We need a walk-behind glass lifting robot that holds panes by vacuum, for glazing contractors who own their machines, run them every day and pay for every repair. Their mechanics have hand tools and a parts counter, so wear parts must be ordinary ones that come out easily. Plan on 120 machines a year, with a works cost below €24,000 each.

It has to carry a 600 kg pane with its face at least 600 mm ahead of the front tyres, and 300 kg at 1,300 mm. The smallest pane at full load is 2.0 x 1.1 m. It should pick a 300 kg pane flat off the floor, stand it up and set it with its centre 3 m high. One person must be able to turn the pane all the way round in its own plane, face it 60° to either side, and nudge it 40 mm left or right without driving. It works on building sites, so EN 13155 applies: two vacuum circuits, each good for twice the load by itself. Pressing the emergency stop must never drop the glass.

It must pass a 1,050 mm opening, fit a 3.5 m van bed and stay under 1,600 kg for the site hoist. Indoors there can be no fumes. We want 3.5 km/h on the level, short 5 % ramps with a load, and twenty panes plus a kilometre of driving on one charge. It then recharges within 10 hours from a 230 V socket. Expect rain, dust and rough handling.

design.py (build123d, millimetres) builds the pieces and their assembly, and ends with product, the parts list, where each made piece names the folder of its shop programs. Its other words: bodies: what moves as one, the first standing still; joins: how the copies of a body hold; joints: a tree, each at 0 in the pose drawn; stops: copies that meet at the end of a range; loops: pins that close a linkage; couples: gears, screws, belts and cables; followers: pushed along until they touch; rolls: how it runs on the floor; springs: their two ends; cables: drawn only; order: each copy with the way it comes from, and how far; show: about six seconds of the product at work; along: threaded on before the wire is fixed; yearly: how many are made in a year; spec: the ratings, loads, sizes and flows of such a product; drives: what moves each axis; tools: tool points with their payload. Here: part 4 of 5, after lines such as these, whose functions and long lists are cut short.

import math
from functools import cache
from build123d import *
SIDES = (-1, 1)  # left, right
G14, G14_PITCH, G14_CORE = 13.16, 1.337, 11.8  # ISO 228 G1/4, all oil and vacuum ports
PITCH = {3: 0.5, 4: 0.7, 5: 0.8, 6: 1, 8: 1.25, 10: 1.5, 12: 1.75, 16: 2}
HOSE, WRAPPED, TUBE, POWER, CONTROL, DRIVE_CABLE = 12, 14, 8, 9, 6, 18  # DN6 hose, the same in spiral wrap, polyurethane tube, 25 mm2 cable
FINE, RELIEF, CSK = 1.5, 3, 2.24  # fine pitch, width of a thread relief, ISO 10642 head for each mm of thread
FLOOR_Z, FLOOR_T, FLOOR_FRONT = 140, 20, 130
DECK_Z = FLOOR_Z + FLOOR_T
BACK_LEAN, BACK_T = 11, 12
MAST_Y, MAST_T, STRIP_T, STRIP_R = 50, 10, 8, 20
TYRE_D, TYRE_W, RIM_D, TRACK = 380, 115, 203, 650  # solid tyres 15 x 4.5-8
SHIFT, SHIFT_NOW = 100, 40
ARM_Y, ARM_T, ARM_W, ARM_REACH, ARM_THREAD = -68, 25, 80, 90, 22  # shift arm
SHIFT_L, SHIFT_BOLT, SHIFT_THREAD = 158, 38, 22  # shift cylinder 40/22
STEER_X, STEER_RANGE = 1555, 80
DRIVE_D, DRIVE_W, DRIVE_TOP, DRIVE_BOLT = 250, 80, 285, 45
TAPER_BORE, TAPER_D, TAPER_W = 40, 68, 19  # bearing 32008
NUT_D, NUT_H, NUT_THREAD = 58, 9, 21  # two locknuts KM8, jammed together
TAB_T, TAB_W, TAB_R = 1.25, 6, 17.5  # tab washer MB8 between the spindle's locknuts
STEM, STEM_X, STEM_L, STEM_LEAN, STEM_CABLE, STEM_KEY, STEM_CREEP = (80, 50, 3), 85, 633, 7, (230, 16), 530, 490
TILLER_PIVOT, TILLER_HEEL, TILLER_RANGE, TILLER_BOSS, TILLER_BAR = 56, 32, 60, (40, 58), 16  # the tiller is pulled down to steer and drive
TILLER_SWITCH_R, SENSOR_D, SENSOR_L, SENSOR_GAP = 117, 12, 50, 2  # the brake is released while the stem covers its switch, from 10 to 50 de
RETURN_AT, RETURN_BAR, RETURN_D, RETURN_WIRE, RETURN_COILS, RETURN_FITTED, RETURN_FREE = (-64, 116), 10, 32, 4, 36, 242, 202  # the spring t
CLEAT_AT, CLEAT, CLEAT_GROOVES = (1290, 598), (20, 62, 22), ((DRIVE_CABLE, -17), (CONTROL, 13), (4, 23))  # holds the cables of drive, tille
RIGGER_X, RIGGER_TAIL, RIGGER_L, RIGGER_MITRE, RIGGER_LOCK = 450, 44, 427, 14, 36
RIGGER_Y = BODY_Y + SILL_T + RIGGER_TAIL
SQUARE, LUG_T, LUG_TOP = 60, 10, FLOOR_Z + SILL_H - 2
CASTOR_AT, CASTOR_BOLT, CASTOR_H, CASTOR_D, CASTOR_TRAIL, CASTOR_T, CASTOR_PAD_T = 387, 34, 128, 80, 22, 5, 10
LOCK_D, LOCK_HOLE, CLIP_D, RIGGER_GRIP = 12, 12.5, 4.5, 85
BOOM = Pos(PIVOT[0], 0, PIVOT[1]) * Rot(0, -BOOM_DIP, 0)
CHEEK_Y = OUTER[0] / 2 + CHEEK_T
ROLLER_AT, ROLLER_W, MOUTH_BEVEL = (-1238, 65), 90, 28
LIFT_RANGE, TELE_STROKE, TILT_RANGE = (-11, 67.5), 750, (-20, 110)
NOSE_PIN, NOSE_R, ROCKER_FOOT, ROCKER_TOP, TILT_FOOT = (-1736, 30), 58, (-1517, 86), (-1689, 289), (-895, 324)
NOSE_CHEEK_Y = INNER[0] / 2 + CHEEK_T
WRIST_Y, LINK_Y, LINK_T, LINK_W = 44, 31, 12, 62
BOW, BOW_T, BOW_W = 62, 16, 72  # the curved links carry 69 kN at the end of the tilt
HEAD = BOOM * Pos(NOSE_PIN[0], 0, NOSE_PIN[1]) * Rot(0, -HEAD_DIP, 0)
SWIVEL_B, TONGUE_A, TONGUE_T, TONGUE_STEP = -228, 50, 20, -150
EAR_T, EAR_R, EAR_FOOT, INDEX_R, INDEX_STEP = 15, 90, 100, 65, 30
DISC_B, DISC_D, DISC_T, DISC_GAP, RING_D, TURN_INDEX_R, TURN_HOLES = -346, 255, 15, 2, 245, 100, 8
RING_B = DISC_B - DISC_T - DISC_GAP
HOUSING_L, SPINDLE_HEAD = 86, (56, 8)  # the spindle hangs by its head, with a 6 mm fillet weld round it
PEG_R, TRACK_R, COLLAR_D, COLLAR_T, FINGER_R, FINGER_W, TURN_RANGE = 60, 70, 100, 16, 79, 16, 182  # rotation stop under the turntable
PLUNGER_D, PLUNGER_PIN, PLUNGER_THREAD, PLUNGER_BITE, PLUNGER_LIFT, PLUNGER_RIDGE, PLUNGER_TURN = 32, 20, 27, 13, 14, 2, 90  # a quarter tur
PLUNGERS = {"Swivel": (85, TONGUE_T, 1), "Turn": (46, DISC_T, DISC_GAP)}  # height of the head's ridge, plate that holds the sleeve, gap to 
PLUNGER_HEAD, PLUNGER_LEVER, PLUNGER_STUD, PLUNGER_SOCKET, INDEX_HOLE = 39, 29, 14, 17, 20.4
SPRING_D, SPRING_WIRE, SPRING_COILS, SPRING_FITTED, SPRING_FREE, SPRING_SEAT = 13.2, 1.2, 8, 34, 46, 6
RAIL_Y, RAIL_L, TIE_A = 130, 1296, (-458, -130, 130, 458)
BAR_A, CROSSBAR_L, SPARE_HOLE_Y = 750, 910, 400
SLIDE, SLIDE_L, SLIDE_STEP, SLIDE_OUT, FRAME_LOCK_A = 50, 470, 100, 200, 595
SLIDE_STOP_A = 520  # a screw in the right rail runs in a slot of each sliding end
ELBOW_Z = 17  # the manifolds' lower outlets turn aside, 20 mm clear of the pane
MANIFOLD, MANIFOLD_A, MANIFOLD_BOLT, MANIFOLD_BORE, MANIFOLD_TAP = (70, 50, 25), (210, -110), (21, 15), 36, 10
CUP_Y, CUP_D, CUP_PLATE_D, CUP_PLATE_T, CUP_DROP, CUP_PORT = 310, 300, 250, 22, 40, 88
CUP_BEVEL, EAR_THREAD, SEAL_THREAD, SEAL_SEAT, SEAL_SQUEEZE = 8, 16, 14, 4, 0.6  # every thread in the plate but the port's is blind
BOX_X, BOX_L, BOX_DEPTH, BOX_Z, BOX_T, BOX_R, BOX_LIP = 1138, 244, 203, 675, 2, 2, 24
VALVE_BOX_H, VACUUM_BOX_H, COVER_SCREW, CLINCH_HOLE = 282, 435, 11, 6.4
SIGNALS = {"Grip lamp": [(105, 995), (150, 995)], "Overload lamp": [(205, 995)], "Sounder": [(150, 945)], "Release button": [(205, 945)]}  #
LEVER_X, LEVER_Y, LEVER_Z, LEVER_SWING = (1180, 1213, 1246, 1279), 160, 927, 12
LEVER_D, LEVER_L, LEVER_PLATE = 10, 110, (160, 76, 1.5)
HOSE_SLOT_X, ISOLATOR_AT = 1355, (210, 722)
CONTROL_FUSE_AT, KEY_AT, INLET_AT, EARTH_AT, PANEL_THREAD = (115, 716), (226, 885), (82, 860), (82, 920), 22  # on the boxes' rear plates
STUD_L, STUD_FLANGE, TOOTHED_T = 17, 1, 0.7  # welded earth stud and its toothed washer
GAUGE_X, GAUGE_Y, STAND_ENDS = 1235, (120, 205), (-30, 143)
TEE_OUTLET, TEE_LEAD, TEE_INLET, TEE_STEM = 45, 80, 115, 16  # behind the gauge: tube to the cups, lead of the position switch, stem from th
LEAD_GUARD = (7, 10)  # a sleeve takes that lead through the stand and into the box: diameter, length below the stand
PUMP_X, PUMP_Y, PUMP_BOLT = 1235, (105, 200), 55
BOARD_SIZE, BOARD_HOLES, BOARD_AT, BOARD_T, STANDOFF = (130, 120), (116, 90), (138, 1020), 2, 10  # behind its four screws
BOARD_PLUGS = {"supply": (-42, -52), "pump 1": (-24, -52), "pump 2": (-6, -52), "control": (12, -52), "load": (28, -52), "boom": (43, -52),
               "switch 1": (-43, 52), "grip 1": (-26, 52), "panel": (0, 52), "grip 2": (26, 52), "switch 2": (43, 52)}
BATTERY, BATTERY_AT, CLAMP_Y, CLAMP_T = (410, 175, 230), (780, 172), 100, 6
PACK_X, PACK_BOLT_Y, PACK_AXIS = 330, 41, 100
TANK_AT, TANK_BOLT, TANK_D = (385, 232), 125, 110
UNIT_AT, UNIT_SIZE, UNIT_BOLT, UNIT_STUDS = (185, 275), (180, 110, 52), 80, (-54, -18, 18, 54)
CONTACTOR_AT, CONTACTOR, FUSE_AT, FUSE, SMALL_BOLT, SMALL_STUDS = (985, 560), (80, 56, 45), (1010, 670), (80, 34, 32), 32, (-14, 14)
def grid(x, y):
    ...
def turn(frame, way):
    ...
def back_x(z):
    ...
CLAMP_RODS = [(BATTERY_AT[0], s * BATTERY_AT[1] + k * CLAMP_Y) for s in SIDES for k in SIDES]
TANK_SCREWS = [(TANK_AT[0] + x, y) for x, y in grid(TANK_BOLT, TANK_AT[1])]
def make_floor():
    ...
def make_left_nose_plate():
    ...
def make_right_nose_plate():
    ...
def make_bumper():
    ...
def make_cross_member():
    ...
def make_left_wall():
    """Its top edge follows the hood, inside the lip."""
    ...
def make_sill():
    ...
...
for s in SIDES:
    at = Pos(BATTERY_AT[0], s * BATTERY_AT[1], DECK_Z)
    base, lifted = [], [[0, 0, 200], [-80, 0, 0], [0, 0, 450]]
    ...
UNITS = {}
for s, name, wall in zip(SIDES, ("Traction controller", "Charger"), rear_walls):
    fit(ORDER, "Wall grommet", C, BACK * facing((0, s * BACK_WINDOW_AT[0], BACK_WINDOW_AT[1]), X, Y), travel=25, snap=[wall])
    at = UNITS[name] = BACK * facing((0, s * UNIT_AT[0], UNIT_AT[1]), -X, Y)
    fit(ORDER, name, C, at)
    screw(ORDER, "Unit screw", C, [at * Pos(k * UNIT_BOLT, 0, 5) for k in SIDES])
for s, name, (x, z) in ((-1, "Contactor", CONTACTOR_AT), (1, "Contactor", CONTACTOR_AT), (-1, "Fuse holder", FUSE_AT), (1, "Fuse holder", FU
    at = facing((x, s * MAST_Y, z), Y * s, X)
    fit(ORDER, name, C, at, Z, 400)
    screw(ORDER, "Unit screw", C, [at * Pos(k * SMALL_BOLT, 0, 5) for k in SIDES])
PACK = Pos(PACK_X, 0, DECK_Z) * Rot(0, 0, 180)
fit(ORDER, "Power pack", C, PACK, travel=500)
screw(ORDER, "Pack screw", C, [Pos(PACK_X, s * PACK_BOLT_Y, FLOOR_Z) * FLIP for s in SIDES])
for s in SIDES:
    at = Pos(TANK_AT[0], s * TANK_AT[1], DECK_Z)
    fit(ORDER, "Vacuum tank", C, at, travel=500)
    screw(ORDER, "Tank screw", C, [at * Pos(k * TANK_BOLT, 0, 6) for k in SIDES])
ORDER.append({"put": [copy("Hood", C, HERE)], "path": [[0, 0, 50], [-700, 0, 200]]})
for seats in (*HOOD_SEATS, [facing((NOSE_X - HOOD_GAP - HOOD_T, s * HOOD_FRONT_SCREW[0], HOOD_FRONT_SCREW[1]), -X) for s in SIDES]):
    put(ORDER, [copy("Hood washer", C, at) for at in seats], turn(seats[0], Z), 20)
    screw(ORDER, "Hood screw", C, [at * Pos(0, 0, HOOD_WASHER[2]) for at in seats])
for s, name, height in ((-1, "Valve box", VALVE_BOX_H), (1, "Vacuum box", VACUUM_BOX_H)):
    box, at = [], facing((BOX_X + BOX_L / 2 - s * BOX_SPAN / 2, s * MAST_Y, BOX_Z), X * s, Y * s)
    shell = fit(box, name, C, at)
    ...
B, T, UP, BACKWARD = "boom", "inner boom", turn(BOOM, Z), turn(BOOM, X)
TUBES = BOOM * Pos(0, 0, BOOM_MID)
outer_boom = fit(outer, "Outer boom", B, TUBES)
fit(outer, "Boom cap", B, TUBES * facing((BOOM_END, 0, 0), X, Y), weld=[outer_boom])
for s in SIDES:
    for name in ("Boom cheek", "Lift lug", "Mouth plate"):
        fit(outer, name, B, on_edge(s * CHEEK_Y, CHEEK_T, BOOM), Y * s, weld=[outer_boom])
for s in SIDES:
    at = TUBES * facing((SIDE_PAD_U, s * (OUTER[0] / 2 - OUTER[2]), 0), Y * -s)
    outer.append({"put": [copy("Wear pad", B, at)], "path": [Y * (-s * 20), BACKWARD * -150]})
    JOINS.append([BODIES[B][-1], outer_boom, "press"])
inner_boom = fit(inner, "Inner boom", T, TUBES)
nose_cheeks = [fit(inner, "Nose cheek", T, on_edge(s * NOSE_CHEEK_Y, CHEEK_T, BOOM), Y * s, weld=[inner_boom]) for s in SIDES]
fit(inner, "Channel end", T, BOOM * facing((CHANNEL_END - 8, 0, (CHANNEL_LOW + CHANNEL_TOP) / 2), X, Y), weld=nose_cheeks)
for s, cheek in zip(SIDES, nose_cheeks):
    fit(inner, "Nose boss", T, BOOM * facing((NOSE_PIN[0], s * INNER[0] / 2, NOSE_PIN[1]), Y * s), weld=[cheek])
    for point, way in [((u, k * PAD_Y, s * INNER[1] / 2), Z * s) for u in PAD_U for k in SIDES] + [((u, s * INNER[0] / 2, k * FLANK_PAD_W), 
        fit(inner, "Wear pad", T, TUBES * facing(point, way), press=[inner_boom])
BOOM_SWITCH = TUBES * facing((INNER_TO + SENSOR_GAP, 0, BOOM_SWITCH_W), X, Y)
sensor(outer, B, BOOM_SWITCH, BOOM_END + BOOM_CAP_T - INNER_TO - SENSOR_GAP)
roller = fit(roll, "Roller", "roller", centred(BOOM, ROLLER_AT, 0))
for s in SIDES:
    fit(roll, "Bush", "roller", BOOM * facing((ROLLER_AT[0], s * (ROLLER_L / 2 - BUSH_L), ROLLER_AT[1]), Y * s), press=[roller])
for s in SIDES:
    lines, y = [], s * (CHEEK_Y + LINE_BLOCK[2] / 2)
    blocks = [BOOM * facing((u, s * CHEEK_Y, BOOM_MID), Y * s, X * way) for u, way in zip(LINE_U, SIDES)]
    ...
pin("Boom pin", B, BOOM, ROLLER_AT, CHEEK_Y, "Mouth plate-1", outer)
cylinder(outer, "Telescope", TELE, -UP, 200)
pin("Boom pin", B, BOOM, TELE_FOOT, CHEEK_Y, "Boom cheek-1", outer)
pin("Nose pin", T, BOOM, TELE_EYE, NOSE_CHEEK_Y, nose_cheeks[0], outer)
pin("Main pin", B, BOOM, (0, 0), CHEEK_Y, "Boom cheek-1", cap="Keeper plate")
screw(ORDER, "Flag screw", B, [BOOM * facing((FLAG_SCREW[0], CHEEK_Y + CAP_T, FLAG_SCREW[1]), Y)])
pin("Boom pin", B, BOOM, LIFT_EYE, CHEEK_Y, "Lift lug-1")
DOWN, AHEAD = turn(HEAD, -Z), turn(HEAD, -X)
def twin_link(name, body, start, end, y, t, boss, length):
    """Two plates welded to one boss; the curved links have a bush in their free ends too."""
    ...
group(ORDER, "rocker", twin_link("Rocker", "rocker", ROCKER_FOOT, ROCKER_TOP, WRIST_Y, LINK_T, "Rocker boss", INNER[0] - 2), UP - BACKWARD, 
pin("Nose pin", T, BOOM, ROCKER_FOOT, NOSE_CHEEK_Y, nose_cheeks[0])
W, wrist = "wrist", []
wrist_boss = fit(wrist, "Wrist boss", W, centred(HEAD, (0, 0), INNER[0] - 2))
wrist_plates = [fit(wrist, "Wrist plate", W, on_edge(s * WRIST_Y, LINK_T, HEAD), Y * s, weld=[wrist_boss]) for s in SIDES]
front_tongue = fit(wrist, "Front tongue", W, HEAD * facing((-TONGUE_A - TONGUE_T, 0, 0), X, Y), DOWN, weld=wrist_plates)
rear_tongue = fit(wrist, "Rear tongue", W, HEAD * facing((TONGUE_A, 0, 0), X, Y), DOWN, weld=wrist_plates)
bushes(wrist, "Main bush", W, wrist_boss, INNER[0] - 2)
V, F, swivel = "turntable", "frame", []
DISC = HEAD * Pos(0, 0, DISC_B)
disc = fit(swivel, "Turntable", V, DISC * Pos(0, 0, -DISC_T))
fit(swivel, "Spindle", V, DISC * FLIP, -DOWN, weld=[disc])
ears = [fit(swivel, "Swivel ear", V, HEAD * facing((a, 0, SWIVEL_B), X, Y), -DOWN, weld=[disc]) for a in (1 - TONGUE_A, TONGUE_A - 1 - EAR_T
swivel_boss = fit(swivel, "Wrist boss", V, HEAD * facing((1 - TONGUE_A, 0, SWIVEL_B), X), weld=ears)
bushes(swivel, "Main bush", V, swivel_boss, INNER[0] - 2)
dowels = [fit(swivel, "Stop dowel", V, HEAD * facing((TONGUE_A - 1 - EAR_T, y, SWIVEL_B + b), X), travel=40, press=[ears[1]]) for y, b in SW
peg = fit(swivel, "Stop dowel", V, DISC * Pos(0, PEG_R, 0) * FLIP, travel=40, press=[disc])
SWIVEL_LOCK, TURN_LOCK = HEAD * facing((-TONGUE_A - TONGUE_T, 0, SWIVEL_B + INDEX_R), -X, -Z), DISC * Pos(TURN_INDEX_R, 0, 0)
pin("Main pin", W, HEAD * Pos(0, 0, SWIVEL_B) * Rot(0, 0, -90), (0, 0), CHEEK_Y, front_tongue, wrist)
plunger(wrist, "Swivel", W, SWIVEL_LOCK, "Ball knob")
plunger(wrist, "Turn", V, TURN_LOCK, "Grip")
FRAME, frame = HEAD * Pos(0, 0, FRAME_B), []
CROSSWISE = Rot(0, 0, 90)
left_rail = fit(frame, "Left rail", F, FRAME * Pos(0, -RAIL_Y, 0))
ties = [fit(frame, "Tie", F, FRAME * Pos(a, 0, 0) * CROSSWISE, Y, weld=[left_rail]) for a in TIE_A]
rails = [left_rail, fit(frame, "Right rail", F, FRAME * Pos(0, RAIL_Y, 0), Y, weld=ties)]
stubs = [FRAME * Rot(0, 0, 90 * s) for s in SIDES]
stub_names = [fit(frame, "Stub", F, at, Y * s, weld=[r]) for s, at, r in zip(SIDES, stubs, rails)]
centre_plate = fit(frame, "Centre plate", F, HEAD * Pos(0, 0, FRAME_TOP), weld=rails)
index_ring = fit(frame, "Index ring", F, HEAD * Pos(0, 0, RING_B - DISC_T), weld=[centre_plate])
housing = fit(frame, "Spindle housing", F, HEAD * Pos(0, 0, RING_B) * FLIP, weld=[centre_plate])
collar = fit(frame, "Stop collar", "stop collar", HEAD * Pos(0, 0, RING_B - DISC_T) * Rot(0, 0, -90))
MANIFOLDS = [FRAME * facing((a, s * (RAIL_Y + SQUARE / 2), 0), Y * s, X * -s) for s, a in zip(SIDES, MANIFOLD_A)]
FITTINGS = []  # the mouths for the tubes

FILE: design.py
for at, aside in zip(MANIFOLDS, (0, -90)):
    fittings, ports = [], [at * port * Rot(0, 0, aside * (i == 1)) for i, port in enumerate(MANIFOLD_PORTS)]
    fit(fittings, "Manifold", F, at)
    for i, port in enumerate(ports):
        fit(fittings, "Push elbow" if i == 1 else "Push fitting", F, port)
    FITTINGS.append([port * (facing((12, 0, ELBOW_Z), X) if i == 1 else Pos(0, 0, 10)) for i, port in enumerate(ports)])
    group(frame, f"manifold {len(AT['Manifold'])}", fittings, turn(at, Z), 400)
    screw(frame, "Manifold screw", F, [at * Pos(k * MANIFOLD_BOLT[0], MANIFOLD_BOLT[1], MANIFOLD[2]) for k in SIDES])
fit(wrist, "Sealing ring", V, HEAD * Pos(0, 0, RING_B), DOWN)
bearing(wrist, "Taper bearing", (V, F), HEAD * Pos(0, 0, RING_B) * FLIP, housing)
CUPS = {}


def cup(steps, body, a, s):
    """A cup hangs by its two ears on one cross bolt; its lock nut is left just free, so that it can rock."""
    inside, at = [], FRAME * Pos(a, s * CUP_Y, -CUP_DROP) * Rot(0, 0, 180 * (a > 0))
    CUPS[a, s] = at
    fit(inside, "Cup plate", body, at)
    fit(inside, "Cup seal", body, at * Pos(0, 0, -CUP_PLATE_T), DOWN)
    screw(inside, "Seal screw", body, [at * Pos(x, y, SEAL_SQUEEZE - CUP_PLATE_T - SEAL_SEAT) * FLIP for x, y in SEAL_SCREWS])
    fit(inside, "Push fitting", body, at * Pos(CUP_PORT, 0, 0))
    put(inside, [copy("Port ear", body, at), copy("Cup ear", body, at * Rot(0, 0, 180))], -DOWN, 100)
    screw(inside, "Ear screw", body, [at * Pos(x, y, EAR_SCREW_Z) for x, y in CUP_EAR_SCREWS])
    group(steps, f"cup {len(CUPS)}", inside, DOWN, 120)
    screw(steps, "Cup bolt", body, [at * facing((-EAR_SEAT, 0, CUP_DROP), -X)])
    fit(steps, "Lock nut M12", body, at * facing((EAR_SEAT, 0, CUP_DROP), X), travel=80)

for s, at, stub in zip(SIDES, stubs, stub_names):
    fit(frame, "Tube plug", F, at * facing((CROSSBAR_L / 2, 0, 0), X, Y), press=[stub])
    cup(frame, F, 0, s)
group(wrist, "frame", frame, DOWN, 150)
bearing(wrist, "Taper bearing", (V, F), HEAD * Pos(0, 0, RING_B - HOUSING_L + TAPER_W) * FLIP, housing)
locknuts(wrist, V, HEAD * Pos(0, 0, RING_B - HOUSING_L) * FLIP, TAB_T)
for way, end in zip(SIDES, ("front", "rear")):
    body, steps, at = f"{end} end", [], FRAME * Rot(0, 0, 180 * (way < 0))
    bar = fit(steps, "Crossbar", body, at * Pos(BAR_A, 0, 0) * CROSSWISE)
    for s in SIDES:
        fit(steps, "Slide", body, at * Pos(0, s * RAIL_Y, 0) * (FLIP if s < 0 else HERE), turn(at, -X), weld=[bar])
    for s in SIDES:
        fit(steps, "Tube plug", body, at * facing((BAR_A, s * CROSSBAR_L / 2, 0), Y * s, X), press=[bar])
        cup(steps, body, way * BAR_A, s)
    group(wrist, body, steps, turn(at, X), 420)
    screw(wrist, "Stop screw", F, [FRAME * facing((way * SLIDE_STOP_A, RAIL_Y + SQUARE / 2, 0), Y)])
    for s in SIDES:
        n, lock = len(AT.get("Frame pin", [])) + 1, at * Pos(FRAME_LOCK_A, s * RAIL_Y, SQUARE / 2)
        fit(wrist, "Frame pin", f"frame pin {n}", lock, travel=100)
        fit(wrist, "Linch pin", f"linch pin {n}", lock * facing((0, s * 10, -SQUARE - CLIP_D / 2 - 0.3), Y * s, -Z), travel=50)


# The head is hung in whole; then the links and the tilt cylinder
group(ORDER, "head", wrist, -X, 1500)
pin("Main pin", T, BOOM, NOSE_PIN, CHEEK_Y, "Nose boss-1")
group(ORDER, "links", twin_link("Curved link", "links", LINK_EYE, ROCKER_TOP, LINK_Y, BOW_T, "Link boss", 2 * LINK_Y + 1), AHEAD, 250)
pin("Link pin", W, BOOM, LINK_EYE, WRIST_Y, wrist_plates[0])
cylinder(ORDER, "Tilt", TILT, UP, 200)
pin("Nose pin", T, BOOM, TILT_FOOT, NOSE_CHEEK_Y, nose_cheeks[0])
pin("Link pin", "rocker", BOOM, ROCKER_TOP, WRIST_Y, "Rocker-1")

# ================================================================ hoses, tubes and cables

CABLES = []  # lugs, plugs, and the hose ends at the bought units are left out
RUBBER, RED, BLUE, GREEN = "black rubber", "#f0563c plastic", "#2a4fd0 plastic", "#7fae2a plastic"


def lead(d, finish, *way):
    """From port to port. A body's name says what carries the stations after it; a station that is a place points along its z, or against it if it is the last."""
    body, stations, through = C, [], []
    for item in way:
        if isinstance(item, str):
            body = item
        else:
            stations.append((body, item, item.position if isinstance(item, Location) else Vector(item)))
    for i, (body, item, p) in enumerate(stations):
        if isinstance(item, Location):
            heading = turn(item, -Z if i == len(stations) - 1 else Z)
        else:
            heading = ((p - stations[i - 1][2]).normalized() + (stations[i + 1][2] - p).normalized()).normalized()
        through.append([body, p, heading])
    CABLES.append({"d": d, "finish": finish, "through": through})


def on(frame, *points):
    return [spot(frame, *p) for p in points]


def coil(frame, start, end, turns, r):
    """Quarter turns of a coiled tube."""
    axis = Vector(end) - Vector(start)
    place, rise = frame * facing(start, axis, Y.cross(axis)), axis.length / turns
    return [place * Rot(0, 0, 90 * i) * facing((r, 0, rise * i / 4), (0, 2 * math.pi * r, rise)) for i in range(int(4 * turns) + 1)]


def mouth(name, n, length):
    return AT[name][n] * Pos(0, 0, length)


def stud(name, n, x, way):
    """A cable lug on a unit's terminal."""
    height = {"Contactor": CONTACTOR, "Fuse holder": FUSE}.get(name, UNIT_SIZE)[2] + 7
    return facing(spot(AT[name][n], x, 0, height) + way.normalized() * 5, way)


def post(side, end, way):
    return facing(Vector(BATTERY_AT[0] + end * POST_X, side * BATTERY_AT[1], BATTERY_TOP + 7) + way.normalized() * 10, way)


def window(y, z, way=-1):
    """Through the rear wall."""
    return facing((back_x(z) + BACK_T / 2, y, z), X * way)


def port(frame, point, way):
    return frame * facing(point, way)


# Oil, 160 bar: pack to valve bank and back; levers 1 to 4 work side shift, lift, tilt and telescope
VALVE_TOP = BOX_Z + VALVE_BOX_H
for at, s in zip(PUMP_PORTS, SIDES):
    y = -200 + 9 * s
    lead(HOSE, RUBBER, facing(at, -Z), (at.X - 3, y, 680), window(y, 590), (760, y + 20, 560), (490, -110 + 30 * s, 525), (355, 25 * s - 10, 455), port(PACK, (0, -s * 35, PACK_AXIS + 85), Z))
for at, z in zip(WORK_PORTS[0], SHIFT_PORTS):
    end = spot(SHIFT_AT, 0, 42, z)
    lead(HOSE, RUBBER, facing(at, -Z), (at.X + 2, at.Y - 6, 690), window(at.Y - 40, 612), (760, at.Y - 25, 600), (420, -20 + end.Y / 3, 555), (190, end.Y * 0.8 + 5, 470), (45, end.Y, 395), facing(end, Z))
for at, inlet in zip(WORK_PORTS[1], LIFT_PORTS):
    lead(HOSE, RUBBER, facing(at, -Z), (at.X - 2, at.Y - 6, 680), window(at.Y - 40, 588), (900, at.Y - 40, 585), (800, at.Y / 2 - 40, 580), "lift barrel", spot(LIFT, -66, inlet[1] - 8, 280), port(LIFT, inlet, Z))
BOOM_ENDS = [mouth("Hose end", 2, 40), mouth("Hose end", 3, 40), port(TELE, TELE_PORTS[0], -Z), port(TELE, TELE_PORTS[1], -Z)]
ARCHES = [[(1405, -135, 1130), (1400, -110, 1270)], [(1425, -150, 1130), (1425, -110, 1300)], [(1392, -185, 1100), (1365, -140, 1240)], [(1400, -215, 1090), (1370, -170, 1225)]]
for at, y, arch, body, end in zip(WORK_PORTS[2] + WORK_PORTS[3], (-152, -176, -202, -228), ARCHES, (B, B, "telescope barrel", "telescope barrel"), BOOM_ENDS):
    rise = Vector(HOSE_SLOT_X, y, at.Z)
    lead(HOSE, RUBBER, facing(at, -Z), facing((at + rise) / 2 - Z * 54, rise - at), facing(rise, Z), facing((HOSE_SLOT_X, y, VALVE_TOP), Z), *arch, body, end)
LOOPS = [[(-1430, -88, 158), (-1530, -95, 250), (-1480, -90, 385), (-1320, -70, 430)], [(-1425, -90, 186), (-1520, -112, 270), (-1455, -102, 372), (-1270, -80, 404)]]
for n, loop, inlet in zip((0, 1), LOOPS, TILT_PORTS[::-1]):
    lead(WRAPPED, RUBBER, B, mouth("Hose end", n, 40), *on(BOOM, *loop[:2]), T, *on(BOOM, *loop[2:]), "tilt barrel", port(TILT, inlet, Z))

# Vacuum, two circuits: pump, tank, pump switch, release valve; then, on the cups' side, gauge, alarm switch, pipe on the boom, coiled tube, manifold, and three cups spread over the frame.
# At the alarm's -60 kPa the six cups hold 24 kN square to the pane and 12 kN along it, twice the rated load. One circuit holds half of that:
# where each must have a factor of 2 by itself (EN 13155, building sites), an upright pane weighs 300 kg at most.
VACUUM_TOP, TANK_TOP = BOX_Z + VACUUM_BOX_H, DECK_Z + TANK_D + 18
for i, (s, colour, y, gauge_y) in enumerate(zip(SIDES, (BLUE, RED), PUMP_Y, GAUGE_Y)):
    starts = [(facing((PUMP_X + 45, y, BOX_Z + BOX_T + 122), Z), (PUMP_X + 82, y + 2, 845)), (port(AT["Vacuum switch"][i], (-34, 0, 20), -X), (1296, gauge_y - 42, 1040), (1304, gauge_y + 12 - 22 * i, 900))]
    for k, start in enumerate(starts):
        lane, x = 128 + 56 * i + 18 * k, TANK_AT[0] + (30, 65)[k]
        run = [(700, 150 + 14 * k, 530), (560, 0, 480 + 14 * k), (x + 25, -190, 420 + 14 * k)] if s < 0 else [(700, 215 + 14 * k, 520), (x + 60, TANK_AT[1], 450 + 14 * k)]
        lead(TUBE, colour, *start, facing((HOSE_SLOT_X, lane, BOX_Z + 90), -Z), facing((HOSE_SLOT_X, lane, BOX_Z), -Z), (1290, lane, 622), window(lane, 612), *run, facing((x, s * TANK_AT[1], TANK_TOP), Z))
    lead(TUBE, colour, port(AT["Vacuum tee"][i], (TEE_OUTLET, 0, 50), Z), (1340 - 5 * i, gauge_y - 5, 1295), (1360, 100 + 25 * i, 1378 + 37 * i), B, mouth("Push fitting", 2 + i, 10))
for n, r in enumerate((26, 38)):
    boom_coil = coil(BOOM, (-1400, 118, 140), (-1660, 118, 75), 10, r)  # one inside the other; 1.6 m and more of tube for the telescope's stroke
    if n:
        head_coil = coil(HEAD, (-85, 112, -35), (-168, 150, -285), 4.25, r)
        tail = [F, FITTINGS[1][0]]
    else:
        head_coil = coil(HEAD, (-85, 85, -100), (-104, 20, -225), 1.5, 20) + coil(HEAD, (-102, -62, -232), (140, -182, -285), 3, 20)[1:]
        tail = [F, FITTINGS[0][0]]
    half = len(head_coil) // 2
    lead(TUBE, (BLUE, RED)[n], B, mouth("Push fitting", n, 10), *boom_coil[:20], T, *boom_coil[20:], W, *head_coil[:half], V, *head_coil[half:], *tail)
# manifold, its outlet, the cup, and the tube's way over the frame, 20 mm clear of the pane
BRANCHES = [(0, 3, (BAR_A, 1), [(345, -170, 30), (350, -125, 78), (330, -70, 50), (400, -10, -45), (560, 20, -40), (640, 45, 50), (800, 110, 75), (860, 240, 110), (735, 300, 125), (668, 310, 60)]),
            (0, 1, (0, -1), [(275, -190, -41), (315, -250, -15), (285, -300, 35), (200, -300, 70), (110, -310, 65)]),
            (0, 2, (-BAR_A, 1), [(115, -170, -32), (50, -130, -43), (-40, -80, -43), (-150, -52, -42), (-290, -35, -10), (-450, -20, -42), (-610, -10, -10), (-660, 25, -30), (-560, 60, -30), (-510, 110, 50), (-560, 220, 75), (-640, 295, 60)]),
            (1, 1, (BAR_A, -1), [(-98, 98, -42), (-35, 62, -43), (90, 55, -43), (175, 35, -38), (235, 0, 20), (260, -60, 150), (295, -125, 260), (405, -220, 310), (560, -290, 210), (645, -310, 70)]),
            (1, 2, (0, 1), [(-38, 185, 45), (-70, 240, 75), (-20, 290, 105), (70, 308, 70)]),
            (1, 3, (-BAR_A, -1), [(-212, 174, -32), (-240, 130, -43), (-270, 65, -38), (-330, 20, -15), (-350, 30, 100), (-420, 40, 155), (-480, 35, 110), (-520, 0, 30), (-590, -25, 50), (-635, -65, 165), (-644, -125, 250), (-645, -200, 284),
                                  (-655, -285, 235), (-662, -310, 100)])]
for n, outlet, (a, s), way in BRANCHES:
    body = F if a == 0 else "rear end" if a > 0 else "front end"
    lead(TUBE, (BLUE, RED)[n], F, FITTINGS[n][outlet], *on(FRAME, *way[:-2]), body, *on(FRAME, *way[-2:]), CUPS[a, s] * Pos(CUP_PORT, 0, 10))

# Power: batteries in series, main fuse, stop isolator, and the two contactors
LOW, HIGH = SMALL_STUDS
B_PLUS, B_MINUS, MOTOR, SIGNAL = UNIT_STUDS
TC = "Traction controller"
lead(POWER, RUBBER, post(-1, -1, Y + Z / 3), (BATTERY_AT[0] - POST_X, 0, BATTERY_TOP + 25), post(1, -1, Z / 3 - Y))
lead(POWER, "red plastic", post(-1, 1, Z - X), (905, -150, 560), (940, -105, 650), stud("Fuse holder", 0, LOW, -X))
for unit_stud, y in ((stud("Fuse holder", 0, HIGH, X - Z / 2), -222), (stud("Contactor", 0, HIGH, X + Z / 3), -198)):
    lane = y / 2 + 12
    lead(POWER, "red plastic", facing((BOX_X + BOX_L - BOX_T - 52, y, ISOLATOR_AT[1]), -X), (1280, y / 2 - 100, 680), (1220, lane - 70, 625), window(lane, 622 if y < -210 else 582), unit_stud)
lead(POWER, "red plastic", stud("Contactor", 0, HIGH, Z - X), (932, -75, 625), (915, 0, 655), (932, 75, 625), stud("Contactor", 1, HIGH, Z - X))
lead(POWER, "red plastic", stud("Contactor", 0, LOW, -X), (760, -110, 510), (560, -50, 440), port(PACK, (-160, 22, PACK_AXIS + 70), Z))
lead(POWER, RUBBER, post(1, 1, Z / 2 - X), (760, 135, 490), (560, 50, 440), port(PACK, (-160, -22, PACK_AXIS + 70), Z))
lead(POWER, "red plastic", stud("Contactor", 1, LOW, -X), (915, 50, 545), (905, -60, 520), (935, -190, 510), stud(TC, 0, B_PLUS, -X))
lead(POWER, RUBBER, post(1, 1, Z - Y), (915, 50, 495), (905, -60, 490), (940, -160, 495), stud(TC, 0, B_MINUS, -X))

# Drive motor with its brake, the tiller and its brake switch: through the cleat, then in loops that let them steer to either stop with the tiller down
CLEATED = [port(CLEAT_SEAT, (0, y, d / 2), X) for d, y in CLEAT_GROOVES]
lead(DRIVE_CABLE, RUBBER, stud(TC, 0, MOTOR, Z), (1025, -150, 570), window(-112, 600, 1), (1190, -68, 582), CLEATED[0], (1343, -66, 522), (1322, -73, 340), (1275, -78, 210), S, (1345, -84, 135), (1450, -84, 180),
     facing((STEER_X - 30, -84, DRIVE_D / 2 + 70), -X))
lead(CONTROL, RUBBER, stud(TC, 0, SIGNAL, Z), (1030, -125, 578), window(-96, 604, 1), (1200, -60, 611), CLEATED[1], (1385, -62, 642), (1440, -66, 770), (1495, -76, 890), S, (1590, -105, 885), (1652, -95, 836),
     H, port(STEM_AT, (0, -STEM[1] / 2 - 20, STEM_CABLE[0]), Y), port(STEM_AT, (0, -STEM[1] / 2 + 4, STEM_CABLE[0]), Y), port(STEM_AT, (10, 4, STEM_CABLE[0] + 40), Z), port(STEM_AT, (20, 0, STEM_L - 10), -Z))
lead(4, RUBBER, stud(TC, 0, SIGNAL, Z), (1028, -118, 584), window(-88, 610, 1), (1200, -57, 621), CLEATED[2], (1385, -74, 646), (1460, -100, 780), S, (1560, -130, 805), (1675, -128, 752), BRAKE_SWITCH * Pos(0, 0, SENSOR_L))
for k, at in zip(SIDES, STEM_SWITCHES.values()):
    lead(4, RUBBER, H, port(at, (0, 0, -40), -Z), spot(at, 3 * k, -18, -58), port(STEM_AT, (20, 4 * k, STEM_L - 50), -Z))

# Control: from the isolator through the third fuse to the controller's key input, and through the lever switches and the left contactor's coil to its keyed return
FH, COIL_Y = "Fuse holder", MAST_Y + 35
lead(4, "red plastic", facing((BOX_X + BOX_L - BOX_T - 52, -190, ISOLATOR_AT[1] - 16), -X), (1306, -160, 708), stud(FH, 2, LOW, -X))
lead(4, "red plastic", stud(FH, 2, HIGH, Z - X), (1310, -85, 790), facing((1290, -76, VALVE_LOW + 32), -Z))
lead(4, "red plastic", stud(FH, 2, HIGH, -X), (1300, -98, 680), (1220, -90, 636), window(-88, 622), (1020, -112, 595), stud(TC, 0, SIGNAL, Z - X))
lead(CONTROL, RUBBER, facing((LEVER_X[2], -198, VALVE_LOW + 32), -Z), (1240, -185, 680), window(-182, 612), (1010, -150, 610), facing((CONTACTOR_AT[0], -COIL_Y, CONTACTOR_AT[1] + 25), Z))
lead(4, RUBBER, facing((CONTACTOR_AT[0], -COIL_Y, CONTACTOR_AT[1] - 25), -Z), (972, -108, 508), stud(TC, 0, SIGNAL, -X - Z))
lead(CONTROL, RUBBER, stud(TC, 0, SIGNAL, -X), (920, -70, 470), (905, 20, 468), (945, 85, 480), facing((CONTACTOR_AT[0], COIL_Y, CONTACTOR_AT[1] - 25), -Z))

# Charger: three-core mains cable from the inlet, whose earth pin has a welded stud of its own, bonded to the mast; output through the second fuse
lead(8, RUBBER, port(INLET, (0, 0, -40), -Z), facing((1312, 83, 828), -Z), (1336, 85, 760), facing((HOSE_SLOT_X - 4, 86, BOX_Z), -Z), (1290, 86, 625), window(90, 612), (1040, 120, 604), port(UNITS["Charger"], (-20, 3 - UNIT_SIZE[1] / 2, 34), -Y))
lead(4, GREEN, port(INLET, (0, 6, -40), -Z), (1326, 82, 892), EARTH * Pos(0, 0, STUD_L))
lead(4, GREEN, port(EARTH, (3, 0, STUD_L - 4), X), (1366, 106, 890), facing((HOSE_SLOT_X + 10, 98, BOX_Z + 60), -Z), facing((HOSE_SLOT_X + 10, 98, BOX_Z), -Z), (1345, 76, 622), port(BOND, (5, 0, 4), X))
lead(CONTROL, "red plastic", post(-1, 1, Z + Y / 2), (905, -90, 585), (912, 0, 612), (915, 98, 660), stud(FH, 1, LOW, -X))
lead(CONTROL, "red plastic", stud("Charger", 0, B_PLUS, Z), (1020, 125, 615), stud(FH, 1, HIGH, Y - Z))
lead(CONTROL, RUBBER, stud("Charger", 0, B_MINUS, -X), (960, 170, 490), post(1, 1, Z))


def plug(name, aside=0):
    return port(BOARD, (BOARD_PLUGS[name][0] + aside, BOARD_PLUGS[name][1], BOARD_T + 12), Z)


# Relay board: from the second fuse through the key switch, and back to the charger's minus stud; two-core cables to pumps and switches
lead(4, "red plastic", stud(FH, 1, HIGH, X + Y), (1055, 145, 635), window(165, 612, 1), (1290, 165, 622), facing((HOSE_SLOT_X, 165, BOX_Z), Z), (1332, 172, 800), (1318, 205, 872), port(KEY, (0, -4, -40), -Z))
lead(4, "red plastic", port(KEY, (0, 4, -40), -Z), (1270, 170, 935), (1205, 105, 960), plug("supply", 2.5))
lead(4, RUBBER, stud("Charger", 0, B_MINUS, Z), (1034, 135, 588), window(106, 596, 1), (1290, 106, 615), facing((HOSE_SLOT_X, 106, BOX_Z), Z), (1340, 106, 880), (1250, 90, 955), plug("supply", -2.5))
for i, (y, gauge_y) in enumerate(zip(PUMP_Y, GAUGE_Y), 1):
    lead(CONTROL, RUBBER, plug(f"pump {i}"), (1205, y / 2 + 70, 915), (1190, y, 820), facing((PUMP_X - 60, y, BOX_Z + BOX_T + 79), Z))
    aside = plug(f"grip {i}").position.Y
    lead(4, RUBBER, plug(f"switch {i}"), (1195, plug(f"switch {i}").position.Y, 1040), (1230, gauge_y, 1008), (1325, gauge_y, 1014), AT["Vacuum switch"][i - 1] * Pos(0, 0, 75))
    lead(4, RUBBER, plug(f"grip {i}", -2.5), (1192, aside, 1045), (1212, (aside + gauge_y) / 2, 1012), AT["Alarm switch"][i - 1] * Pos(0, 0, 75))
    lead(4, RUBBER, plug(f"grip {i}", 2.5), (1205, 150 + 8 * i, 1078), (1268, 150 + 8 * i, 1076), (1304, gauge_y + 30 - 20 * i, 1074),
         port(AT["Vacuum tee"][i - 1], (TEE_LEAD, 0, -SQUARE - LEAD_GUARD[1]), -Z))
for k, at in enumerate(at for name in SIGNALS for at in AT[name]):
    lead(4, RUBBER, plug("panel", 3 * k - 6), (1194, 132 + 4 * k, 1045), (1225, 135 + 5 * k, 995 - 6 * k), port(at, (0, 0, -40), -Z))

# Overload cut-out: the lift cylinder's load switch, the boom's drawn-in switch, and the feed and return of the lever switches
lead(4, RUBBER, "lift barrel", LIFT * LOAD_PORT * Pos(0, 0, 80), C, (585, 40, 455), (640, 115, 510), (800, 195, 570), window(216, 612, 1), (1290, 217, 622), facing((HOSE_SLOT_X, 217, BOX_Z), Z),
     (1340, 205, 810), (1270, 182, 905), (1205, 168, 955), plug("load"))
for start, lane, name in (([B, BOOM_SWITCH * Pos(0, 0, SENSOR_L), C, (1515, 25, 1300), (1480, 55, 1120), (1412, 75, 850), (1408, 105, 680), (1388, 130, 642)], 138, "boom"),
                          ([facing((1268, -190, VALVE_LOW + 32), -Z), (1285, -175, 680), (1335, -120, 628), (1400, -45, 600), (1412, 30, 600), (1385, 105, 628)], 116, "control")):
    lead(4, RUBBER, *start, facing((HOSE_SLOT_X + 10, lane, BOX_Z), Z), (1358, lane + 2, 800), (1295, lane + 16, 890), (1208, plug(name).position.Y, 950), plug(name))

# ================================================================ pieces

S355, S235, SHEET, PIN_STEEL, BRIGHT, ALLOY = "structural steel S355", "mild steel S235", "steel DC01", "alloy steel 42CrMo4", "steel C45", "aluminium 6061-T6"
YELLOW, BLACK, ZINC = "#f2a90c paint", "#24282b paint", "zinc steel"
MADE = [
    (S355, YELLOW, "Floor, Mast side, Mast front, Mast back, Pivot boss, Weight bar, Upper deck, Lower deck, Head tube, Tail plate, Steering stop, Cross member, Left nose plate, Right nose plate, Bumper, Axle boss, "
                   "Rear wall, Sill, Outrigger lug, Outrigger, Outrigger cap, Castor pad, Outer boom, Boom cap, Boom cheek, Lift lug, Mouth plate"),
    (S235, YELLOW, "Left wall, Right wall"),
    (S355, BLACK, "Shift arm, Arm boss, Kingpin, Kingpin flange, Tiller hub, Tiller foot, Tiller lug, Tiller bar, Spring bar, Tiller stem, Tiller boss, Spring eye, Inner boom, Nose cheek, Channel end, Nose boss, Rocker, Rocker boss, Curved link, Link boss, Wrist boss, "
                  "Wrist plate, Front tongue, Rear tongue, Turntable, Spindle, Swivel ear, Left rail, Right rail, Tie, Stub, Centre plate, Index ring, Spindle housing, Crossbar, Slide, Boom pipe, "
                  "Keeper plate, Valve stand"),
    (S235, BLACK, "Side weight, Weight handle, Rear weight, Ballast, Battery tray, Battery clamp"),
    (SHEET, BLACK, "Valve box, Valve box front, Valve box rear, Valve box cover, Vacuum box, Vacuum box front, Vacuum box rear, Vacuum box cover"),
    (PIN_STEEL, "chrome", "Axle"),
    (PIN_STEEL, ZINC, "Main pin, Boom pin, Nose pin, Foot pin, Link pin, Tiller pin, Roller, Swivel plunger, Turn plunger"),
    (BRIGHT, ZINC, "Hub spacer, Axle washer, Weight washer, Pin cap, Swivel sleeve, Turn sleeve, Plunger head"),
    (S355, ZINC, "Hub, Hub flange, Stop collar"),
    (S235, ZINC, "Line block"),
    (ALLOY, "aluminium", "Cup plate, Manifold"),
    ("aluminium 5052-H32", "aluminium", "Lever plate"),
    ("aluminium A356", "aluminium", "Cup ear, Port ear"),
    ("rubber EPDM", "black rubber", "Cup seal"),
    ("acetal (POM)", "white plastic", "Wear pad"),
    ("ABS", "#1238b8 plastic", "Hood"),
    ("spring steel", "steel", "Plunger spring"),
    ("spring steel", BLACK, "Tiller spring"),
    ("FR4", "green", "Relay board"),
]
PIECES = {name: {"folder": name.lower().replace(" ", "_"), "material": material, "finish": finish} for material, finish, names in MADE for name in names.split(", ")}


def thread(d, start, end, male=False, pitch=None):
    return {"male": male, "d": d, "pitch": pitch or PITCH[d], "from": start, "to": end}


def bought(title, *parts, **more):
    """A bought unit: its parts are (piece, finish, material, grams) and, where they have some, their threads."""
    for name, finish, material, grams, *threads in parts:
        PIECES[name] = {"bought": title, "finish": finish, "material": material, "grams": grams, **({"threads": threads} if threads else {}), **more}


def port_thread(length):
    return thread(G14, [0, 0, 0], [0, 0, -length], True, G14_PITCH)

PIECES.update({name: {"bought": f"{standard} M{d}x{length}", "finish": "blackened steel" if name == "Ear screw" else ZINC} for name, (standard, d, length) in SCREWS.items()})
PIECES.update({f"Lock nut M{d}": {"bought": f"ISO7040 M{d}", "finish": ZINC} for d in NUTS})
PIECES.update({name: {"bought": title, "finish": ZINC} for name, title in (("Stop dowel", "ISO2338 16x30"), ("Switch nut", "ISO4035 M12x1"), ("Clinch nut", "CLINCH M5"))})
bought("hexagon spacer M3 x 10, tapped through", ("Standoff", "nickel", "brass", 1.6, thread(3, [0, 0, 0], [0, 0, STANDOFF])))
bought("large washer ISO 7093 M5", ("Hood washer", ZINC, "steel", 1.5))
bought("toothed lock washer DIN 6798 A 6.4", ("Toothed washer", ZINC, "steel", 0.4))
bought("weld stud ISO 13918 M6 x 16", ("Earth stud", "copper", "steel", 3.5, thread(6, [0, 0, STUD_L], [0, 0, STUD_FLANGE], True)))
for name, title, grams in (("Bush", "25x32x30", 80), ("Main bush", "30x36x30", 82), ("Axle bush", "45x53x40", 215)):
    bought(f"graphite-plugged bronze bush ISO 4379 {title}", (name, "bronze", "phosphor bronze", grams))
bought("PTFE-lined wrapped bush ISO 3547 25x28x15", ("Link bush", "bronze", "steel", 14))
bought("PTFE-lined wrapped bush ISO 3547 25x28x25", ("Eye bush", "bronze", "steel", 24))
bought("sealed ball bearing 6207-2RS C3", ("Wheel bearing inner ring", "steel", "steel", 120), ("Wheel bearing outer ring", "steel", "steel", 170))
bought("tapered roller bearing 32008", ("Taper bearing inner ring", "steel", "steel", 170), ("Taper bearing outer ring", "steel", "steel", 100))
bought("bearing locknut KM8 M40x1.5", ("Locknut", "steel", "steel", 85, thread(TAPER_BORE, [0, 0, 0], [0, 0, NUT_H], pitch=FINE)))
bought("tab washer MB8", ("Tab washer", "steel", "steel", 12))
bought("metal sealing ring for bearing 32008", ("Sealing ring", ZINC, "steel", 5))
bought("solid tyre 15x4.5-8 on its rim", ("Tyre", "black rubber", "rubber", 10500), ("Rim", "black paint", "steel", 5200))
bought("horizontal drive wheel 250x80 with siped tyre, motor 24 V 900 W, hub gearbox 30:1, spring brake",
       ("Drive motor", "black paint", "steel", 21000, *(thread(10, [x, y, DRIVE_TOP], [x, y, DRIVE_TOP - 20]) for x, y in grid(DRIVE_BOLT, DRIVE_BOLT))),
       ("Drive brake", "#8c9088 paint", "steel", 2200), ("Drive hub", "black paint", "cast iron", 7000), ("Drive tyre", "#77746a plastic", "polyurethane", 1500))
bought("tiller head 24 V with throttle, belly button and charge gauge", ("Tiller head", "#e6e8ea plastic", "ABS", 1500), ("Tiller grips", "black plastic", "PA6", 400),
       ("Throttle", "#b4b9bc plastic", "PA6", 150), ("Belly button", "red plastic", "ABS", 50))
bought("heavy-duty swivel castor 80 mm, 700 kg", ("Castor plate", ZINC, "steel", 400), ("Castor fork", ZINC, "steel", 500), ("Castor wheel", "#3a2e30 plastic", "PA6", 200))
bought("quick-release pin 12x85", ("Outrigger pin", ZINC, "steel", 110))
bought("clevis pin 12x70 with pull ring", ("Frame pin", ZINC, "steel", 85))
bought("linch pin DIN 11023 4.5", ("Linch pin", ZINC, "steel", 12))
bought("hydraulic cylinder 40/22 x 100, 160 bar", ("Shift barrel", "black paint", "steel", 1600, *(thread(8, [0, s * SHIFT_BOLT, 0], [0, s * SHIFT_BOLT, 14]) for s in SIDES)),
       ("Shift rod", "chrome", "steel", 750, thread(16, [0, 0, SHIFT_SHOULDER], [0, 0, SHIFT_SHOULDER + ARM_T + SHIFT_THREAD], True)))
for name, barrel_g, rod_g in (("Lift", 10500, 10500), ("Telescope", 8000, 8800), ("Tilt", 7800, 7800)):
    _, bore, rod_d, length, *_, shut, wide = CYLINDERS[name]
    gland, seat = ([0, 0, length - GLAND_SHOWS], [0, 0, length - GLAND_L]), VALVE_SEATS.get(name)
    pad = [thread(6, spot(seat, x, y), spot(seat, x, y, -VALVE_THREAD)) for x, y in valve_screws(name)] if seat else [thread(G14, spot(LOAD_PORT), spot(LOAD_PORT, z=-14), pitch=G14_PITCH)]
    bought(f"hydraulic cylinder {bore}/{rod_d} x {wide - shut:.0f}, 160 bar", (f"{name} barrel", "black paint", "steel", barrel_g, thread(bore, *gland, False, FINE), *pad),
           (f"{name} gland", ZINC, "steel", 650, thread(bore, *gland, True, FINE)), (f"{name} rod", "chrome", "steel", rod_g))
bought("double counterbalance valve G1/4 with elbows, flanged", ("Telescope valve", ZINC, "steel", 2400))
bought("double counterbalance valve G1/4, flanged", ("Tilt valve", ZINC, "steel", 1800))
bought("pressure switch G1/4 24 V with two damped contacts, opening at 90 and 115 bar", ("Load switch", "stainless steel", "steel", 250, port_thread(11)))
bought("inductive proximity switch M12x1, 24 V 200 mA, 4 mm range, IP67", ("Proximity switch", "nickel", "brass", 30, thread(SENSOR_D, [0, 0, 0], [0, 0, SENSOR_L - 6], True, 1)))
bought("hydraulic power pack, motor 24 V 2000 W, 6 l/min, 160 bar, 6 l tank",
       ("Power pack", "grey paint", "steel", 22000, *(thread(10, [0, s * PACK_BOLT_Y, 0], [0, s * PACK_BOLT_Y, 18]) for s in SIDES)))
bought("four-spool lever valve, spring centred, with pump switches, 40 bar relief on the telescope's outward port, and emergency hand pump",
       ("Valve bank", "black paint", "cast iron", 7800), ("Lever socket", ZINC, "steel", 50, thread(LEVER_D, [0, 0, 20], [0, 0, 5])))
bought("valve lever M10x110", ("Lever stem", ZINC, "steel", 65, thread(LEVER_D, [0, 0, 0], [0, 0, 16], True), thread(LEVER_D, [0, 0, LEVER_L], [0, 0, LEVER_L - 17], True)))
for name, title, grams in (("Lever knob", "taper knob M10", 20), ("Ball knob", "ball knob DIN 319 35 M10", 28), ("Grip", "taper handle M10", 40)):
    bought(title, (name, "black plastic", "bakelite", grams, thread(LEVER_D, [0, 0, 0], [0, 0, 16])))
bought("sealed lead battery 12 V 120 Ah", ("Battery", "#303234 plastic", "lead", 35000))
bought("traction controller 24 V 90 A with brake output", ("Traction controller", "aluminium", "aluminium", 1100))
bought("battery charger 230 V to 24 V 18 A, with mains fuse and thermal cut-out", ("Charger", "aluminium", "aluminium", 1400))
for name, title, finish, grams in (("Mains inlet", "mains inlet 250 V 10 A, three-pole, with cap, IP67, M22", "black", 45), ("Key switch", "key switch 24 V 10 A, M22", "black", 55),
                                   ("Creep button", "push button 24 V 3 A, IP65, M22", "black", 30), ("Release button", "push button 24 V 1 A with 5 s timer, IP65, M22", "#2a4fd0", 35),
                                   ("Grip lamp", "green LED panel lamp 24 V 20 mA, IP65, M22", "green", 20), ("Overload lamp", "amber LED panel lamp 24 V 20 mA, IP65, M22", "orange", 20),
                                   ("Sounder", "panel sounder 24 V 30 mA, 95 dB, IP65, M22", "black", 30)):
    bought(title, (name, f"{finish} plastic", "PA6", grams, thread(PANEL_THREAD, [0, 0, 0], [0, 0, -14], True, FINE)))
bought("panel nut M22x1.5", ("Panel nut", "nickel", "brass", 12, thread(PANEL_THREAD, [0, 0, 0], [0, 0, 6], pitch=FINE)))
bought("contactor 24 V 150 A", ("Contactor", "black plastic", "PA6", 450))
bought("fuse holder with strip fuse 32 V", ("Fuse holder", "black plastic", "PA6", 120))
bought("emergency stop isolator 24 V 250 A", ("Isolator", "black plastic", "PA6", 350, thread(PANEL_THREAD, [0, 0, 0], [0, 0, 18], True, FINE)))
bought("red mushroom head M22 for the isolator", ("Stop button", "red plastic", "ABS", 50, thread(PANEL_THREAD, [0, 0, 0], [0, 0, 18], False, FINE)))
bought("diaphragm vacuum pump 24 V 60 W, 30 l/min, with filter and check valve", ("Vacuum pump", "grey paint", "aluminium", 1900, *(thread(6, [s * PUMP_BOLT, 0, 0], [s * PUMP_BOLT, 0, 12]) for s in SIDES)))
bought("vacuum tank 2 l", ("Vacuum tank", "grey paint", "steel", 2200))
bought("latched slide valve G1/4 with position switch, between two bulkhead tees",
       ("Vacuum tee", "nickel", "brass", 650, *(thread(TEE_STEM, [x, 0, -SQUARE], [x, 0, -SQUARE - 16], True, FINE) for x in (0, TEE_INLET)), thread(G14, [0, 0, 42], [0, 0, 30], pitch=G14_PITCH)))
for name, title in (("Vacuum switch", "on at -65 kPa, off at -75 kPa"), ("Alarm switch", "closed beyond -60 kPa")):
    bought(f"vacuum switch 24 V, {title}", (name, "black plastic", "PA6", 130, thread(TEE_STEM, [0, 0, 0], [0, 0, 16], False, FINE)))
bought("vacuum gauge 63 mm G1/4", ("Gauge", "stainless steel", "steel", 150, port_thread(10)))
bought("push-in fitting G1/4 for 8 mm tube", ("Push fitting", "nickel", "brass", 20, port_thread(8)))
bought("push-in swivel elbow G1/4 for 8 mm tube", ("Push elbow", "nickel", "brass", 30, port_thread(8)))
bought("cutting-ring stud coupling ISO 8434-1 12L G1/4", ("Pipe union", "blackened steel", "steel", 60, port_thread(11)))
bought("crimped hose end G1/4", ("Hose end", ZINC, "steel", 75, port_thread(11)))
bought("cable grommet for a 16 mm hole", ("Grommet", "black rubber", "rubber", 2))
for name, grams in (("Wall grommet", 25), ("Hose grommet", 6), ("Valve box grommet", 15), ("Vacuum box grommet", 8)):
    bought(f"rubber edge strip, cut to length as {name.lower()}", (name, "black rubber", "rubber", grams))
bought("cable cleat for 18, 6 and 4 mm", ("Cable cleat", "black plastic", "PA6", 22))
bought("ribbed tube plug 60x60", ("Tube plug", "#24282b plastic", "HDPE", 22))
for name, (length, wall, _) in PLUNGERS.items():
    PIECES[f"{name} sleeve"]["threads"] = [thread(PLUNGER_THREAD, [0, 0, -wall], [0, 0, -RELIEF], True, FINE)]
    PIECES[f"{name} plunger"]["threads"] = [thread(10, [0, 0, length + PLUNGER_STUD], [0, 0, length - 3], True)]
PIECES["Plunger head"]["threads"] = [thread(10, [0, 0, 0], [0, 0, PLUNGER_SOCKET]), thread(LEVER_D, [PLUNGER_D / 2, 0, PLUNGER_LEVER], [-PLUNGER_D / 2, 0, PLUNGER_LEVER])]
PIECES["Cup plate"]["threads"] = [thread(d, [x, y, z], [x, y, z + depth]) for d, spots, z, depth in CUP_THREADS for x, y in spots] + [thread(G14, [CUP_PORT, 0, 0], [CUP_PORT, 0, -CUP_PLATE_T], pitch=G14_PITCH)]
PIECES["Floor"]["threads"] = [thread(8, [*at, 0], [*at, FLOOR_T]) for at in CLAMP_RODS + TANK_SCREWS]
PIECES["Front tongue"]["threads"] = [thread(PLUNGER_THREAD, [0, SWIVEL_B + INDEX_R, 0], [0, SWIVEL_B + INDEX_R, TONGUE_T], pitch=FINE)]
PIECES["Turntable"]["threads"] = [thread(PLUNGER_THREAD, [TURN_INDEX_R, 0, 0], [TURN_INDEX_R, 0, DISC_T], pitch=FINE)]

# ================================================================ motion


def joint(name, kind, on, moves, at, axis, span=None, **more):
    return {"name": name, "type": kind, "on": on, "moves": moves, "at": at, "axis": axis, **({"range": list(span)} if span else {}), **more}


def on_boom(point):
    return spot(BOOM, point[0], 0, point[1])


def stroke(name):
    now, shut, wide = CYLINDERS[name][-3:]
    return [shut - now, wide - now]


JOINTS = [
    joint("steering", "hinge", C, S, KING.position, Z, (-STEER_RANGE, STEER_RANGE), holds_by="hand"),
    joint("tiller", "hinge", S, H, spot(STEM_AT, z=TILLER_PIVOT), Y, (0, TILLER_RANGE), holds_by="hand"),
    joint("travel", "hinge", S, "drive wheel", DRIVE.position, -Y),
    joint("side shift", "slide", C, "axle", AXLE.position, Y, (-SHIFT / 2 - SHIFT_NOW, SHIFT / 2 - SHIFT_NOW)),
    *(joint(body, "hinge", "axle", body, spot(AXLE, y=s * TRACK / 2), -Y) for s, body in zip(SIDES, ("left wheel", "right wheel"))),
    # Drawn in, the frame lies over the hood: the boom is run out or raised before it is lowered or the head tilted
    joint("lift", "hinge", C, B, BOOM.position, Y, LIFT_RANGE),
    joint("lift barrel", "hinge", C, "lift barrel", LIFT.position, Y),
    joint("lift rod", "slide", "lift barrel", "lift rod", LIFT.position, turn(LIFT, Z), stroke("Lift")),
    joint("telescope", "slide", B, T, TUBES.position, -BACKWARD, (0, TELE_STROKE)),
    joint("telescope barrel", "hinge", B, "telescope barrel", TELE.position, Y),
    joint("telescope rod", "slide", "telescope barrel", "telescope rod", TELE.position, turn(TELE, Z), stroke("Telescope")),
    joint("roller", "hinge", B, "roller", on_boom(ROLLER_AT), Y),
    joint("tilt", "hinge", T, W, HEAD.position, Y, TILT_RANGE),
    joint("rocker", "hinge", T, "rocker", on_boom(ROCKER_FOOT), Y),
    joint("links", "hinge", W, "links", on_boom(LINK_EYE), Y),
    joint("tilt barrel", "hinge", T, "tilt barrel", TILT.position, Y),
    joint("tilt rod", "slide", "tilt barrel", "tilt rod", TILT.position, turn(TILT, Z), stroke("Tilt")),
    joint("swivel", "hinge", W, V, spot(HEAD, z=SWIVEL_B), AHEAD, (-90, 90), after={"swivel lock.turn": PLUNGER_TURN, "lift": 25, "tilt": 74}, holds_by=["Swivel plunger-1", ears[0]]),
    # Half a turn each way, which the coiled tubes allow
    joint("rotation", "hinge", V, F, DISC.position, DOWN, (-TURN_RANGE, TURN_RANGE), after={"turn lock.turn": PLUNGER_TURN, "lift": 25, "tilt": 74}, holds_by=["Turn plunger-1", index_ring]),
    joint("stop collar", "hinge", F, "stop collar", DISC.position, DOWN, (-COLLAR_SWING, COLLAR_SWING)),
]
STOPS = [("steering", -STEER_RANGE, tiller_foot, steer_stops[0]), ("steering", STEER_RANGE, tiller_foot, steer_stops[1]),
         ("side shift", -SHIFT / 2 - SHIFT_NOW, *shift_cylinder), ("side shift", SHIFT / 2 - SHIFT_NOW, *shift_cylinder),
         ("telescope", 0, "Telescope rod-1", "Telescope barrel-1"), ("telescope", TELE_STROKE, "Telescope rod-1", "Telescope gland-1"),
         ("swivel", -90, dowels[1], rear_tongue), ("swivel", 90, dowels[0], rear_tongue), ("tiller", 0, tiller_stem, stop_bar), ("tiller", TILLER_RANGE, tiller_stem, stop_bar),
         *(stop for s in SIDES for stop in (("rotation", s * TURN_RANGE, index_ring, collar), ("stop collar", s * COLLAR_SWING, collar, index_ring)))]
SPRINGS = [{"copy": "Tiller spring-1", "from": [S, RETURN.position], "to": [H, spot(RETURN, z=RETURN_FITTED)]}]
FOLLOWERS = [{"joint": "stop collar", "between": [collar, peg], "pushed": True}]
for i, (name, body, at) in enumerate((("Swivel", W, SWIVEL_LOCK), ("Turn", V, TURN_LOCK)), 1):
    lock, seat, cam = f"{name.lower()} lock", PLUNGERS[name][0] - SPRING_SEAT, [f"Plunger head-{i}", f"{name} sleeve-1"]
    JOINTS.append(joint(lock, "turn-slide", body, lock, at.position, turn(at, Z), range={"slide": [0, PLUNGER_LIFT + 1], "turn": [-PLUNGER_TURN, PLUNGER_TURN]}))
    STOPS += [(f"{lock}.slide", 0, *cam), (f"{lock}.slide", PLUNGER_LIFT + 1, f"{name} plunger-1", cam[1])]
    SPRINGS.append({"copy": f"Plunger spring-{i}", "from": [body, spot(at, z=seat)], "to": [lock, spot(at, z=seat - SPRING_FITTED)]})
    FOLLOWERS.append({"joint": f"{lock}.slide", "between": cam, "toward": -1})
for i, (s, hand, end) in enumerate(zip(SIDES, ("left", "right"), ("front", "rear"))):
    arm, castor = f"{hand} outrigger", Vector(RIGGER_X, s * (RIGGER_Y + CASTOR_AT), CASTOR_Z)
    JOINTS += [joint(f"{hand} lock pin", "slide", C, f"{hand} lock pin", AT["Outrigger pin"][i].position, Z, (0, 100), comes_out=True),
               joint(arm, "hinge", C, arm, [RIGGER_X, s * RIGGER_Y, RIGGER_Z], Z * -s, (0, 90), after={f"{hand} lock pin": 100}, holds_by=[f"Outrigger pin-{i + 1}", f"Outrigger-{i + 1}"]),
               joint(f"{hand} castor", "hinge", arm, f"{hand} castor", castor, Z),
               joint(f"{hand} castor wheel", "hinge", f"{hand} castor", f"{hand} castor wheel", AT["Castor wheel"][i].position, Y),
               joint(f"{end} end", "slide", F, f"{end} end", spot(FRAME, s * BAR_A), AHEAD * -s, (0, SLIDE_OUT), after={f"frame pin {2 * i + k}": 80 for k in (1, 2)},
                     holds_by=[f"Frame pin-{2 * i + 1}", f"Slide-{2 * i + 1}"])]
    STOPS += [(f"{hand} lock pin", 0, f"Outrigger pin-{i + 1}", f"Outrigger lug-{2 * i + 2}"), (arm, 0, f"Outrigger-{i + 1}", sills[i]), (arm, 90, f"Castor pad-{i + 1}", sills[i])]
    STOPS += [(f"{end} end", out, f"Slide-{3 * i + 1}", f"Stop screw-{i + 1}") for out in (0, SLIDE_OUT)]
for n, (lock, clip) in enumerate(zip(AT["Frame pin"], AT["Linch pin"]), 1):
    JOINTS += [joint(f"frame pin {n}", "slide", F, f"frame pin {n}", lock.position, -DOWN, (0, 80), comes_out=True, after={f"linch pin {n}": 40}, holds_by="hand"),
               joint(f"linch pin {n}", "slide", F, f"linch pin {n}", clip.position, turn(clip, Z), (0, 40), loose=True)]  # its spring ring holds it
    STOPS.append((f"frame pin {n}", 0, f"Frame pin-{n}", rails[n in (1, 4)]))
for i, lever in enumerate(levers):
    name = f"lever {i + 1}"
    JOINTS.append(joint(name, "hinge", C, name, lever.position, X, (-LEVER_SWING, LEVER_SWING), holds_by=[f"Lever socket-{i + 1}", "Valve bank-1"]))
    STOPS += [(name, s * LEVER_SWING, f"Lever stem-{i + 1}", "Valve box-1") for s in SIDES]

if __name__ == "__main__":
    assembly = Compound(children=[
        AT["Floor"][0] * make_floor(),  # Floor-1
        *[at * make_mast_side() for at in AT["Mast side"]],  # Mast side
        AT["Mast front"][0] * make_mast_front(),  # Mast front-1
        AT["Mast back"][0] * make_mast_back(),  # Mast back-1
        AT["Pivot boss"][0] * make_pivot_boss(),  # Pivot boss-1
        *[at * make_weight_bar() for at in AT["Weight bar"]],  # Weight bar
        AT["Upper deck"][0] * make_upper_deck(),  # Upper deck-1
        AT["Lower deck"][0] * make_lower_deck(),  # Lower deck-1
        AT["Head tube"][0] * make_head_tube(),  # Head tube-1
        AT["Tail plate"][0] * make_tail_plate(),  # Tail plate-1
        *[at * make_steering_stop() for at in AT["Steering stop"]],  # Steering stop
        AT["Cross member"][0] * make_cross_member(),  # Cross member-1
        AT["Left nose plate"][0] * make_left_nose_plate(),  # Left nose plate-1
        AT["Right nose plate"][0] * make_right_nose_plate(),  # Right nose plate-1
        AT["Bumper"][0] * make_bumper(),  # Bumper-1
        *[at * make_axle_boss() for at in AT["Axle boss"]],  # Axle boss
        *[at * make_rear_wall() for at in AT["Rear wall"]],  # Rear wall
        AT["Left wall"][0] * make_left_wall(),  # Left wall-1
        *[at * make_clinch_nut() for at in AT["Clinch nut"]],  # Clinch nut
        *[at * make_sill() for at in AT["Sill"]],  # Sill
